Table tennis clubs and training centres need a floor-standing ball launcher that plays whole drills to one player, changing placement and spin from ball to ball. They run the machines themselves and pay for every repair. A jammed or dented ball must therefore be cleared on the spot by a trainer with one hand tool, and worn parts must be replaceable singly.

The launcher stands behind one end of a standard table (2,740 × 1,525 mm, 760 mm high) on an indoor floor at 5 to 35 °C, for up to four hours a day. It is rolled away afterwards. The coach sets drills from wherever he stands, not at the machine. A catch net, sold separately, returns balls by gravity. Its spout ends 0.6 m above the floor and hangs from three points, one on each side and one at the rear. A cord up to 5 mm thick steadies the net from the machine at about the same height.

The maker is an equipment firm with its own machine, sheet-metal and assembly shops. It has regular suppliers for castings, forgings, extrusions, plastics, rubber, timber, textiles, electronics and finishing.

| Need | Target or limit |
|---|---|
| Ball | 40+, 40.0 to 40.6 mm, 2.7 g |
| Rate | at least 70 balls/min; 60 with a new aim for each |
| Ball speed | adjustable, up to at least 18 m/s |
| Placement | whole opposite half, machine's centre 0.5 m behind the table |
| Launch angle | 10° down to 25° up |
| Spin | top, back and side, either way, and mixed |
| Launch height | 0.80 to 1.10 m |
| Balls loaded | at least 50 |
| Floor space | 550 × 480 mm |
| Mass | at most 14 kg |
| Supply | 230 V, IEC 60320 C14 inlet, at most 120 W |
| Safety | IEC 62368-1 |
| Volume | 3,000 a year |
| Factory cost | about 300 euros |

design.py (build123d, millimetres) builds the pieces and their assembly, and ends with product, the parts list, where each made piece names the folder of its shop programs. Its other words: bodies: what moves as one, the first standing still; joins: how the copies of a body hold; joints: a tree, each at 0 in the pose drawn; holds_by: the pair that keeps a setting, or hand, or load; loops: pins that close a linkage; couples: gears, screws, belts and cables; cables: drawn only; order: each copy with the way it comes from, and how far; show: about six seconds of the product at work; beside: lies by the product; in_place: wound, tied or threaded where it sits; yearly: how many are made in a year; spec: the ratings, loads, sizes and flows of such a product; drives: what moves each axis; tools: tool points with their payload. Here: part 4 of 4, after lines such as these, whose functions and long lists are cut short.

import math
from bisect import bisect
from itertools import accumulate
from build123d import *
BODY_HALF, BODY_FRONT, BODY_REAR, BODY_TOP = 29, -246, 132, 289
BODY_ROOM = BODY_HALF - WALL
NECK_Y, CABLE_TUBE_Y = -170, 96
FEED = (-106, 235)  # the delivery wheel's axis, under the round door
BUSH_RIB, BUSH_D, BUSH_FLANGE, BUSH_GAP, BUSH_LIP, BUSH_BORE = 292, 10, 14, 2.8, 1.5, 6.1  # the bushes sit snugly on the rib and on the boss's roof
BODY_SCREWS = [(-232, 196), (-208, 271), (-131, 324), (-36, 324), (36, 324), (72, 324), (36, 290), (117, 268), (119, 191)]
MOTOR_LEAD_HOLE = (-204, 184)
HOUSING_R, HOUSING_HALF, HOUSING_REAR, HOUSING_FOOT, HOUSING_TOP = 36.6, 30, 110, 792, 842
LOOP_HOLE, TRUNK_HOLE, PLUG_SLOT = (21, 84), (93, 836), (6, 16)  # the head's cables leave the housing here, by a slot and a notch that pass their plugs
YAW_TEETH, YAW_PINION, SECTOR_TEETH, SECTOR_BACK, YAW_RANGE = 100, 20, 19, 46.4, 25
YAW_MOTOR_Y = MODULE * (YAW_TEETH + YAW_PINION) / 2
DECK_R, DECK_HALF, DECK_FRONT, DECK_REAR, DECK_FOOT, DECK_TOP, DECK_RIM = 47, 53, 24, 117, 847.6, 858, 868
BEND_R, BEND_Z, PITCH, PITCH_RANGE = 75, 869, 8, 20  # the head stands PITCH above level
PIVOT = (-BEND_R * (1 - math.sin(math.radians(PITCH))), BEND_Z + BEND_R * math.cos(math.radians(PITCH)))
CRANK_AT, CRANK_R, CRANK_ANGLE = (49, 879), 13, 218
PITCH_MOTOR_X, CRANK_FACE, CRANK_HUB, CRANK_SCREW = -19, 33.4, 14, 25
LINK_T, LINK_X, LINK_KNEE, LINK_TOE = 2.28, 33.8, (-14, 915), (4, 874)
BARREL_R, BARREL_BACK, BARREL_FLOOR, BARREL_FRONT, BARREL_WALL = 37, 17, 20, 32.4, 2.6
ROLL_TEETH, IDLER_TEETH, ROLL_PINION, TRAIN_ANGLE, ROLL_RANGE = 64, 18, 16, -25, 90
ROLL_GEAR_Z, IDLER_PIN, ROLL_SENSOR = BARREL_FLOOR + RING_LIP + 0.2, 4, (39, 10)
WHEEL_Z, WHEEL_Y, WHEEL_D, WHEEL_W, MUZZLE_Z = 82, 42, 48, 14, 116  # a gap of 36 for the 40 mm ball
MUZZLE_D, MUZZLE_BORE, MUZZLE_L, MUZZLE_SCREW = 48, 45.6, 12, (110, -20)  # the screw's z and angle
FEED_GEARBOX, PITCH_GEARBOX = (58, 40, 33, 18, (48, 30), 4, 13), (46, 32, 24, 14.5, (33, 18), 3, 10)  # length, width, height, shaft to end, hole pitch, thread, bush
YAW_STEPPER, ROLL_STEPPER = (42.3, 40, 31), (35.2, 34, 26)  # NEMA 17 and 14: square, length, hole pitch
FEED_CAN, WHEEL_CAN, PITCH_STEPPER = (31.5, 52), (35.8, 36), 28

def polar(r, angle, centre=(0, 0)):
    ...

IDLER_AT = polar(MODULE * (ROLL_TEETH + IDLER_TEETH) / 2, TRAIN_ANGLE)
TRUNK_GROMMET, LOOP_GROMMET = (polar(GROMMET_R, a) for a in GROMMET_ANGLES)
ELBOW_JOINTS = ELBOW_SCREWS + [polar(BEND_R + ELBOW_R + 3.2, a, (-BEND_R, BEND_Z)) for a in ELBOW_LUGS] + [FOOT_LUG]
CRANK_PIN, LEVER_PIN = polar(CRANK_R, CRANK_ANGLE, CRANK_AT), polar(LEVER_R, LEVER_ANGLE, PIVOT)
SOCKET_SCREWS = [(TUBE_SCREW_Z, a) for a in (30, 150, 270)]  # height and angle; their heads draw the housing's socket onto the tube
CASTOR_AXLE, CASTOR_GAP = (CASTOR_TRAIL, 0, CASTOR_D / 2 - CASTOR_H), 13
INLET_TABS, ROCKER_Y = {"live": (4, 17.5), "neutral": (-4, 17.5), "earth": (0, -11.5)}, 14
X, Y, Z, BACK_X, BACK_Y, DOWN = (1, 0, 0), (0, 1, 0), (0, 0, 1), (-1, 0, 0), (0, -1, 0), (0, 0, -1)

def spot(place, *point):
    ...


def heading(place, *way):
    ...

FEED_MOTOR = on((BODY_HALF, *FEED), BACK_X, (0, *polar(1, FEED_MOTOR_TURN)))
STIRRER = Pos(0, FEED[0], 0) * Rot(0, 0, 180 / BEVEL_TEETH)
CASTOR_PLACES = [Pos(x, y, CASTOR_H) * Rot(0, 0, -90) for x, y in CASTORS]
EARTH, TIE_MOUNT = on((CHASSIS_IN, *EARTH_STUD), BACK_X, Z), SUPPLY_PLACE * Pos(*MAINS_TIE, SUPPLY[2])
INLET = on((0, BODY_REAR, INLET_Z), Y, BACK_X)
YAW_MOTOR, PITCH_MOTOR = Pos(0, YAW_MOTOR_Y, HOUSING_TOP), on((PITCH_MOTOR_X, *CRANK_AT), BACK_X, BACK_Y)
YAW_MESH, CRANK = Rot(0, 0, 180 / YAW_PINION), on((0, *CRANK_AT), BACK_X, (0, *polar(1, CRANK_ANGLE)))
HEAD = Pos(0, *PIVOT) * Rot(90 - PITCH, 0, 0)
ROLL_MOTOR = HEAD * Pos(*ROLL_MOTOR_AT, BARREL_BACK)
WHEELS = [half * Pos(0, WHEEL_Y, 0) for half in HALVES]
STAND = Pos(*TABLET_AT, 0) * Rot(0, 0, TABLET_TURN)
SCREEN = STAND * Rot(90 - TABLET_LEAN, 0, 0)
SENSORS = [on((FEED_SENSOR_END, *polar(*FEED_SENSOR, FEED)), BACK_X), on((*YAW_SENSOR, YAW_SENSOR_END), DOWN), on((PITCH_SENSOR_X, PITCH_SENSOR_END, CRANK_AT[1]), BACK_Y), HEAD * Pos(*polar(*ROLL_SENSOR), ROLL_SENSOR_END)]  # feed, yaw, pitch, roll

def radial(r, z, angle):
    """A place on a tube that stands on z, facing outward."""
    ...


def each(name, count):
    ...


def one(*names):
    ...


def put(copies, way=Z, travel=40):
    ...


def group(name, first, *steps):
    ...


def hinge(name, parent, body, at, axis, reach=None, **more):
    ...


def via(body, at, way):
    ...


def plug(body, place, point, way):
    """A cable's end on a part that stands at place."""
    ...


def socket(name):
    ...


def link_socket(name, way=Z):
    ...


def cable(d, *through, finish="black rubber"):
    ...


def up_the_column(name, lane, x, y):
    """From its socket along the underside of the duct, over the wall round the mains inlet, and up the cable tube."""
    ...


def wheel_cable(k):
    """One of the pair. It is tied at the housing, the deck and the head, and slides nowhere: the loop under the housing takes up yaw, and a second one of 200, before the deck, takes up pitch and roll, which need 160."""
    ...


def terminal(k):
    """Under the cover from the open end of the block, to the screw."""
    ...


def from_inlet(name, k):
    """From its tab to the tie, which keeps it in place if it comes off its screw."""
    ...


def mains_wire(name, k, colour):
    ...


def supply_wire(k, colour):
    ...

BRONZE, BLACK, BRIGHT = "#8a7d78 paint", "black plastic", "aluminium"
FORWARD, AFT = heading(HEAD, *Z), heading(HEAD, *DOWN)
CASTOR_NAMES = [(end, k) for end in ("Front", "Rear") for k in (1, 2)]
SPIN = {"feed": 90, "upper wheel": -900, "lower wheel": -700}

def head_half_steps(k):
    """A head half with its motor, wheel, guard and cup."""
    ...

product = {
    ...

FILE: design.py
    # Yaw, pitch and roll ranges are the controller's; the gears' solid rims stop yaw at 28 and roll at 95 degrees.
    "joints": [
        hinge("yaw", "frame", "turret", (0, 0, HOUSING_TOP), Z, YAW_RANGE),
        hinge("pitch", "turret", "barrel", (0, *PIVOT), BACK_X, PITCH_RANGE),
        hinge("roll", "barrel", "head", spot(HEAD, 0, 0, ROLL_GEAR_Z), FORWARD, ROLL_RANGE),
        hinge("upper wheel", "head", "upper wheel", spot(WHEELS[0], 0, 0, 0), X),
        hinge("lower wheel", "head", "lower wheel", spot(WHEELS[1], 0, 0, 0), BACK_X),
        hinge("feed", "frame", "delivery wheel", (0, *FEED), X),
        hinge("stirrer", "frame", "stirrer", (0, FEED[0], BUSH_RIB), Z),
        hinge("yaw rotor", "frame", "yaw rotor", (0, YAW_MOTOR_Y, HOUSING_TOP), Z),
        hinge("crank", "turret", "crank", (PITCH_MOTOR_X, *CRANK_AT), X),
        hinge("crank pin", "crank", "link", (-LINK_X, *CRANK_PIN), X),
        hinge("idler", "barrel", "idler", spot(HEAD, *IDLER_AT, ROLL_GEAR_Z), FORWARD),
        hinge("roll rotor", "barrel", "roll rotor", spot(ROLL_MOTOR, 0, 0, 0), FORWARD),
        {**hinge("mains switch", "frame", "rocker", spot(INLET, 0, ROCKER_Y, 2), Z), "range": [0, 18], "holds_by": one("Mains rocker", "Mains inlet")},
        *[hinge(f"{end.lower()} swivel {k}", "frame", f"{end.lower()} castor {k}", spot(place, 0, 0, 0), Z) for (end, k), place in zip(CASTOR_NAMES, CASTOR_PLACES)],
        *[hinge(f"{end.lower()} axle {k}", f"{end.lower()} castor {k}", f"{end.lower()} castor wheels {k}", spot(place, *CASTOR_AXLE), heading(place, *Y)) for (end, k), place in zip(CASTOR_NAMES, CASTOR_PLACES)],
    ],
    "loops": [{"between": ["link", "barrel"], "at": [-LINK_X, *LEVER_PIN], "axis": list(X)}],
    "couples": [
        {"follows": "stirrer", "drive": "feed", "ratio": -1, "between": one("Stirrer bevel gear", "Feed bevel gear")},
        {"follows": "yaw rotor", "drive": "yaw", "ratio": -YAW_TEETH / YAW_PINION, "between": one("Yaw pinion", "Deck")},
        {"follows": "idler", "drive": "roll", "ratio": -ROLL_TEETH / IDLER_TEETH, "between": one("Roll idler", "Roll sleeve")},
        {"follows": "roll rotor", "drive": "idler", "ratio": -IDLER_TEETH / ROLL_PINION, "between": one("Roll pinion", "Roll idler")},
    ],
    # Peaks are what the drivers' current limits allow. Pitch works through the crank and link, 2.1:1 at least, and its worm holds the head without power.
    # The feed's driver limits it to 0.33 A, or 0.75 of its motor's 1.8 N m: under 35 N on a wedged ball. The controller reads that current on the driver's shunt, backs the wheel off 20 degrees and tries again.
    "drives": [
        {"joint": "yaw", "by": one("Yaw motor", "Yaw motor shaft"), "rated": 1.0, "peak": 1.5, "speed": 120},
        {"joint": "pitch", "by": one("Pitch motor", "Pitch motor shaft"), "rated": 0.9, "peak": 1.2, "speed": 60},
        {"joint": "roll", "by": one("Roll motor", "Roll motor shaft"), "rated": 0.35, "peak": 0.62, "speed": 300},
        {"joint": "upper wheel", "by": one("Wheel motor", "Wheel motor shaft"), "rated": 0.025, "peak": 0.03, "speed": 54000},
        {"joint": "lower wheel", "by": ["Wheel motor-2", "Wheel motor shaft-2"], "rated": 0.025, "peak": 0.03, "speed": 54000},
        {"joint": "feed", "by": one("Feed motor", "Feed motor shaft"), "rated": 0.75, "peak": 0.75, "speed": 144},
    ],
    "tools": [{"on": "Muzzle-1", "at": spot(HEAD, 0, 0, MUZZLE_Z), "payload_kg": 0.0027}],
    # Rails: mains 85 to 264 V from the inlet, through its fuse and switch, to the supply; 24 V 4.5 A from the supply to the controller; 5 V 1 A and 3.3 V 1 A from the controller's two converters.
    # Earth: inlet to the chassis stud, stud to the supply. The mains switch cuts every drive; the touchscreen talks to the controller by radio.
    # Upper and lower wheel motors: a DRV8871 each, limited to 1.35 A, on the two cables that loop under the yaw housing. Feed motor: DRV8870 limited to 0.33 A, on its own cable. All six bridge inputs are pulled down.
    # Yaw motor: A4988 at 1 A, on its own cable. Pitch and roll motors: A4988 at 0.7 and 0.8 A, through the 13-core trunk and the head board.
    # Yaw, pitch and roll home sensors: 5 V and three inputs through the trunk and the head board. Feed sensor: 5 V and one input, on its own cable.
    # Yaw homes on the edge of its white foil, straight ahead; roll on the foil of the upper vane, at -81 degrees; pitch on the zinc vane of the crank.
    # Each lead ends in the keyed plug of its board's socket, the trunk in three (2, 5 and 6 ways, 13.8 x 4.5 at most) that pass the cable tube and the slots, and fit no motor's or sensor's socket; the mains wires have insulated sleeves on the inlet's tabs; neither is drawn
    "cables": [
        mains_wire("live", 0, "brown plastic"),
        mains_wire("neutral", 1, "blue plastic"),
        cable(2, *from_inlet("earth", 2), via("frame", (-6, 118, 179), (1, 0.5, 0)), via("frame", (14, 121, 165), (0.2, -0.1, -1)), plug("frame", EARTH, (17, 0, 4.85), BACK_X), finish="green plastic"),
        cable(2, plug("frame", EARTH, (17, 0, 5.5), X), via("frame", (10, 120, 152), (-1, 0, 0.2)), *terminal(2), finish="green plastic"),
        supply_wire(4, BLACK),
        supply_wire(5, "red plastic"),
        cable(2.4, socket("feed"), via("frame", (-8, -175, 172), (0, -1, 0.3)), via("frame", (BODY_ROOM - 4, *MOTOR_LEAD_HOLE), X), via("frame", (BODY_HALF + 2, *MOTOR_LEAD_HOLE), X),
              via("frame", (44, -192, 156), (0, 0.3, -1)), plug("frame", FEED_MOTOR, (FEED_GEARBOX[3] - FEED_GEARBOX[0] - FEED_CAN[1], 10, -FEED_GEARBOX[2] / 2), X)),
        cable(2, socket("feed sensor"), via("frame", (-2, -182, 176), (0, -1, 0.4)), via("frame", (BODY_ROOM - 4, MOTOR_LEAD_HOLE[0], MOTOR_LEAD_HOLE[1] + 2.6), X), via("frame", (BODY_HALF + 2, MOTOR_LEAD_HOLE[0], MOTOR_LEAD_HOLE[1] + 2.6), X),
              via("frame", (48, -162, 226), (0.1, 0.8, 1)), via("frame", (52, -112, 268), (0, 1, 0.1)), plug("frame", SENSORS[0], (0, 0, 0), Z)),
        cable(3, *up_the_column("yaw", -11, 0, -4.6), plug("frame", YAW_MOTOR, (0, YAW_STEPPER[0] / 2, -24), BACK_Y)),
        wheel_cable(0),
        wheel_cable(1),
        cable(5, *up_the_column("trunk", -17, -2.8, 1.5), via("frame", (-2.8, CABLE_TUBE_Y + 1, 814), Z), via("frame", (20, *TRUNK_HOLE), X), via("frame", (HOUSING_HALF + 3, *TRUNK_HOLE), X), via("frame", (54, 66, 820), (0, -1, -0.5)),
              via("turret", (47, 20, 808), (-0.3, -1, 0.2)), via("turret", (*TRUNK_GROMMET, DECK_FOOT - 6), Z), via("turret", (*TRUNK_GROMMET, DECK_TOP + 2.5), Z), via("turret", (37, 22, 874), Y), via("turret", (34, 36, 874), Y),
              via("turret", (31, 54, 886), (0, 1, 0)), link_socket("trunk", DOWN)),
        cable(3, link_socket("pitch motor"), via("turret", (8, 78, 906), (-1, 0.6, 0)), plug("turret", PITCH_MOTOR, (-44, PITCH_STEPPER / 2, -12), BACK_Y)),
        cable(2, link_socket("pitch sensor"), via("turret", (10, 72, 912), BACK_X), via("turret", (-24, 88, 900), (-0.4, 0.6, -1)), via("turret", (-29, 99, 886), (-0.1, 0, -1)), plug("turret", SENSORS[2], (0, 0, 0), Z)),
        cable(2, link_socket("yaw sensor"), via("turret", (0, 96, 910), BACK_X), via("turret", (-24, 96, 888), (-0.2, 0, -1)), plug("turret", SENSORS[1], (0, 0, 0), Z)),
        cable(3, link_socket("roll motor"), via("turret", (26, 37, 875), (0.3, -1, 0)), via("turret", (32, 16, 882), (0.3, -1, 0.8)), via("turret", (44, -4, 915), (0.3, -0.8, 0.6)), plug("barrel", ROLL_MOTOR, (0, 0, -ROLL_STEPPER[1]), Z)),
        cable(2, link_socket("roll sensor"), via("turret", (29, 37, 876), (0.2, -1, -0.1)), via("turret", (34, 18, 886), (0.2, -1, 1)), via("turret", (40, -8, 940), (0, -0.8, 1)), plug("barrel", HEAD, (*polar(*ROLL_SENSOR), BARREL_BACK - 4), Z), plug("barrel", SENSORS[3], (0, 0, 0), Z)),
    ],
    "order": [
        {"put": one("Base")},
        *[put([f"{end} castor {part}-{k}" for part in ("mount", "hood", "wheels")], DOWN, 15) for end, k in CASTOR_NAMES],
        group("chassis", "Chassis-1", {"put": each("Near clinch nut", 3), "path": [[5, 0, 0], [0, 0, 120]]}, {"put": each("Far clinch nut", 5), "path": [[-5, 0, 0], [0, 0, 120]]}, put(each("Standoff", 4) + one("Earth stud"), X, 15)),
        put("@chassis"), put(each("Chassis bolt", 4), Z, 130),
        put(one("Power supply", "Terminal cover"), Z, 110), put(each("Supply screw", 2), X, 10), {"put": one("Controller board"), "path": [[-2, 0, 0], [0, 0, 90]]}, put(each("Board screw", 4), BACK_X, 50),
        put("Earth nut-1", BACK_X, 50), put("Earth terminal-1", BACK_X, 50), put("Earth washer-1", BACK_X, 50), put("Earth nut-2", BACK_X, 50), put("Tie mount-1", BACK_X, 20),
        group("feeder", "Far body-1", put(one("Feed motor", "Feed motor shaft"), X, 70), put(each("Feed motor screw", 4), BACK_X, 70), put("Feed sensor-1", X, 25),
              put("Feed star-1", BACK_X, 60), put("Feed bevel gear-1", BACK_X, 60), put(each("Ball stripper", 2), BACK_X), put(each("Stripper screw", 4), BACK_X)),
        put("@feeder", X, 90), put(each("Far body screw", 5), X, 20),
        put("Ball tube-1", BACK_X, 60), put(each("Tube foot screw", 2), X, 20), put("Neck tube-1", BACK_X, 60), put("Tube foot screw-3", X, 20), put("Cable tube-1", BACK_X, 60), put("Tube foot screw-4", X, 30),
        group("stirrer", "Stirrer shaft-1", put("Stirrer bush-2", Z, 110), put("Stirrer bush-1", DOWN, 60), put(each("Stirrer clip", 2), heading(STIRRER, *BACK_X), 15), put("Stirrer bevel gear-1", DOWN, 20)),
        put("@stirrer", BACK_X, 60), put("Feed star-2", BACK_X),
        group("near body", "Near body-1", put(each("Guard insert", 2), BACK_X, 10)), put("@near body", BACK_X, 60), put(each("Body joint screw", len(BODY_SCREWS)), X, 80), put(each("Near body screw", 3), BACK_X, 20), put(one("Mains inlet", "Mains rocker"), Y, 45), {"put": one("Mains tie"), "in_place": "tied"},
        group("guard", "Feed guard-1", put(one("Feed bearing outer ring", "Feed bearing inner ring"), X, 10), put("Door insert-1", BACK_X, 10)),
        put("@guard", BACK_X, 20), put(each("Guard screw", 2), BACK_X),
        group("near cover", "Near cover-1", put(each("Cover insert", 4), X, 10)), put("@near cover", BACK_X, 45), put("Far cover-1", X, 45), put(each("Far cover screw", 4), X, 110),
        group("door", "Door-1", put("Door window-1", BACK_X, 10)), put("@door", BACK_X, 15), put("Door thumb screw-1", BACK_X, 20),
        group("hopper", "Hopper-1", put("Hopper rim-1"), put("Neck collar-1", DOWN, 25)), put("@hopper", Z, 460), put("Collar screw-1", X, 40), put("Collar nut-1", BACK_X, 20),
        put("Stirring bar-1", Z, 100), put("Bar washer-1", Z, 90), put("Bar screw-1", Z, 100),
        put("Net bracket-1", Z, 220), put("Net bracket screw-1", BACK_X), put("Net bracket nut-1", X, 20),
        put("Yaw housing-1"), *[put(copy, heading(radial(0, *screw), *Z), 20) for copy, screw in zip(each("Ball tube screw", 3), SOCKET_SCREWS)], put("Housing grommet-1", Z, 60), put("Housing grommet-2", BACK_X, 10), {"put": each("Bundle tie", 2), "in_place": "tied"},
        group("yaw plate", "Yaw plate-1", put(one("Yaw motor", "Yaw motor shaft"), DOWN, 20), put(each("Yaw motor screw", 4), Z, 15), put("Yaw pinion-1", Z, 15), put("Yaw reflector-1", Z, 15)),
        group("yaw spindle", "Yaw sleeve-1", put("@yaw plate", DOWN, 50), put(["Yaw bearing outer ring-2", "Yaw bearing inner ring-2"], DOWN, 50), put("Bearing spacer-1", DOWN),
              put(one("Yaw bearing outer ring", "Yaw bearing inner ring"), DOWN, 30), put("Yaw circlip-1", DOWN, 20)),
        put("@yaw spindle", Z, 50), put(each("Yaw plate screw", 4)),
        group("deck", "Deck-1", put("Yaw sensor-1"), put("Pitch sensor-1", Y, 50), put("Pitch bracket-1"), put(each("Pitch bracket screw", 3), Z, 50), put(one("Pitch motor", "Pitch motor shaft"), X, 80),
              put(each("Pitch motor screw", 4), BACK_X), put("Pitch crank-1", BACK_X), put("Crank set screw-1", heading(CRANK, *BACK_X), 50), put("Head board-1"), put(each("Head board screw", 2), Z, 50)),
        put("@deck"), put(each("Deck screw", 4)),
        group("near elbow", "Near elbow-1", put("Pivot insert-1", BACK_X, 10)), group("far elbow", "Far elbow-1", put("Pivot insert-2", X, 10)),
        {"put": ["@near elbow"], "path": [[-8.5, 0, 0], [0, 0, 30]]}, {"put": ["@far elbow"], "path": [[8.5, 0, 0], [0, 0, 15], [60, 0, 0]]}, put(each("Elbow screw", len(ELBOW_JOINTS)), X, 60),
        put(one("Trunk grommet", "Loop grommet"), Z, 15), {"put": one("Loop tie"), "in_place": "tied"},
        *head_half_steps(0), *head_half_steps(1),
        group("barrel lid", "Barrel lid-1", put("Roll bearing ring-2", AFT, 15)),
        group("head", "Barrel-1", put("Link insert-1", BACK_X, 15), put("Idler pin-1", FORWARD, 25), put("Roll bearing ring-1", FORWARD, 25), put("Roll sensor-1", AFT, 35),
              put(one("Roll motor", "Roll motor shaft"), AFT, 50), put(each("Roll motor screw", 3), FORWARD, 25), put("Roll pinion-1", FORWARD, 20), put("Roll idler-1", FORWARD, 20), put("Roll sleeve-1", FORWARD),
              put("@barrel lid", FORWARD), put(each("Barrel lid screw", 4), FORWARD), put("@head half 1", X, 100), put("@head half 2", BACK_X, 100), put("Head screw-1", X, 90), put("Head screw-2", BACK_X, 90), put("Muzzle-1", FORWARD, 20),
              put("Muzzle screw-1", heading(HEAD * radial(0, *MUZZLE_SCREW), *Z), 20), {"put": one("Head tie"), "in_place": "tied"}),
        put("@head", FORWARD, 60), put("Pivot sleeve-1", BACK_X, 30), put("Pivot sleeve-2", X, 60), put("Far pivot screw-1", X, 60),
        put("Pitch link-1", BACK_X), put(each("Link sleeve", 2), BACK_X, 30), put(each("Link screw", 2), BACK_X), put("Pivot cap-1", BACK_X, 30), put("Near pivot screw-1", BACK_X), put("Pivot lid-1", BACK_X, 15),
        put("Pitch cover-1", Z, 70), put(each("Pitch cover screw", 3), DOWN, 30),
        group("touchscreen", one("Touchscreen case", "Touchscreen glass"), put("Touchscreen stand-1", heading(STAND, *Y), 20), put(each("Stand screw", 2), heading(SCREEN, *DOWN), 60)), put("@touchscreen", Z, 20),
    ],
    "beside": one("Touchscreen case", "Touchscreen glass", "Touchscreen stand") + each("Stand screw", 2),
    "show": [{"move": {"yaw": yaw, "pitch": pitch, "roll": roll, **{name: (k + 1) * step for name, step in SPIN.items()}}, "seconds": 1.2}
             for k, (yaw, pitch, roll) in enumerate([(-YAW_RANGE, 12, 0), (0, -PITCH_RANGE, ROLL_RANGE), (YAW_RANGE, 0, 0), (10, PITCH_RANGE, -ROLL_RANGE), (0, 0, 0)])],
    "spec": {"grams": 12200, "volts": 230, "watts": 120},
}
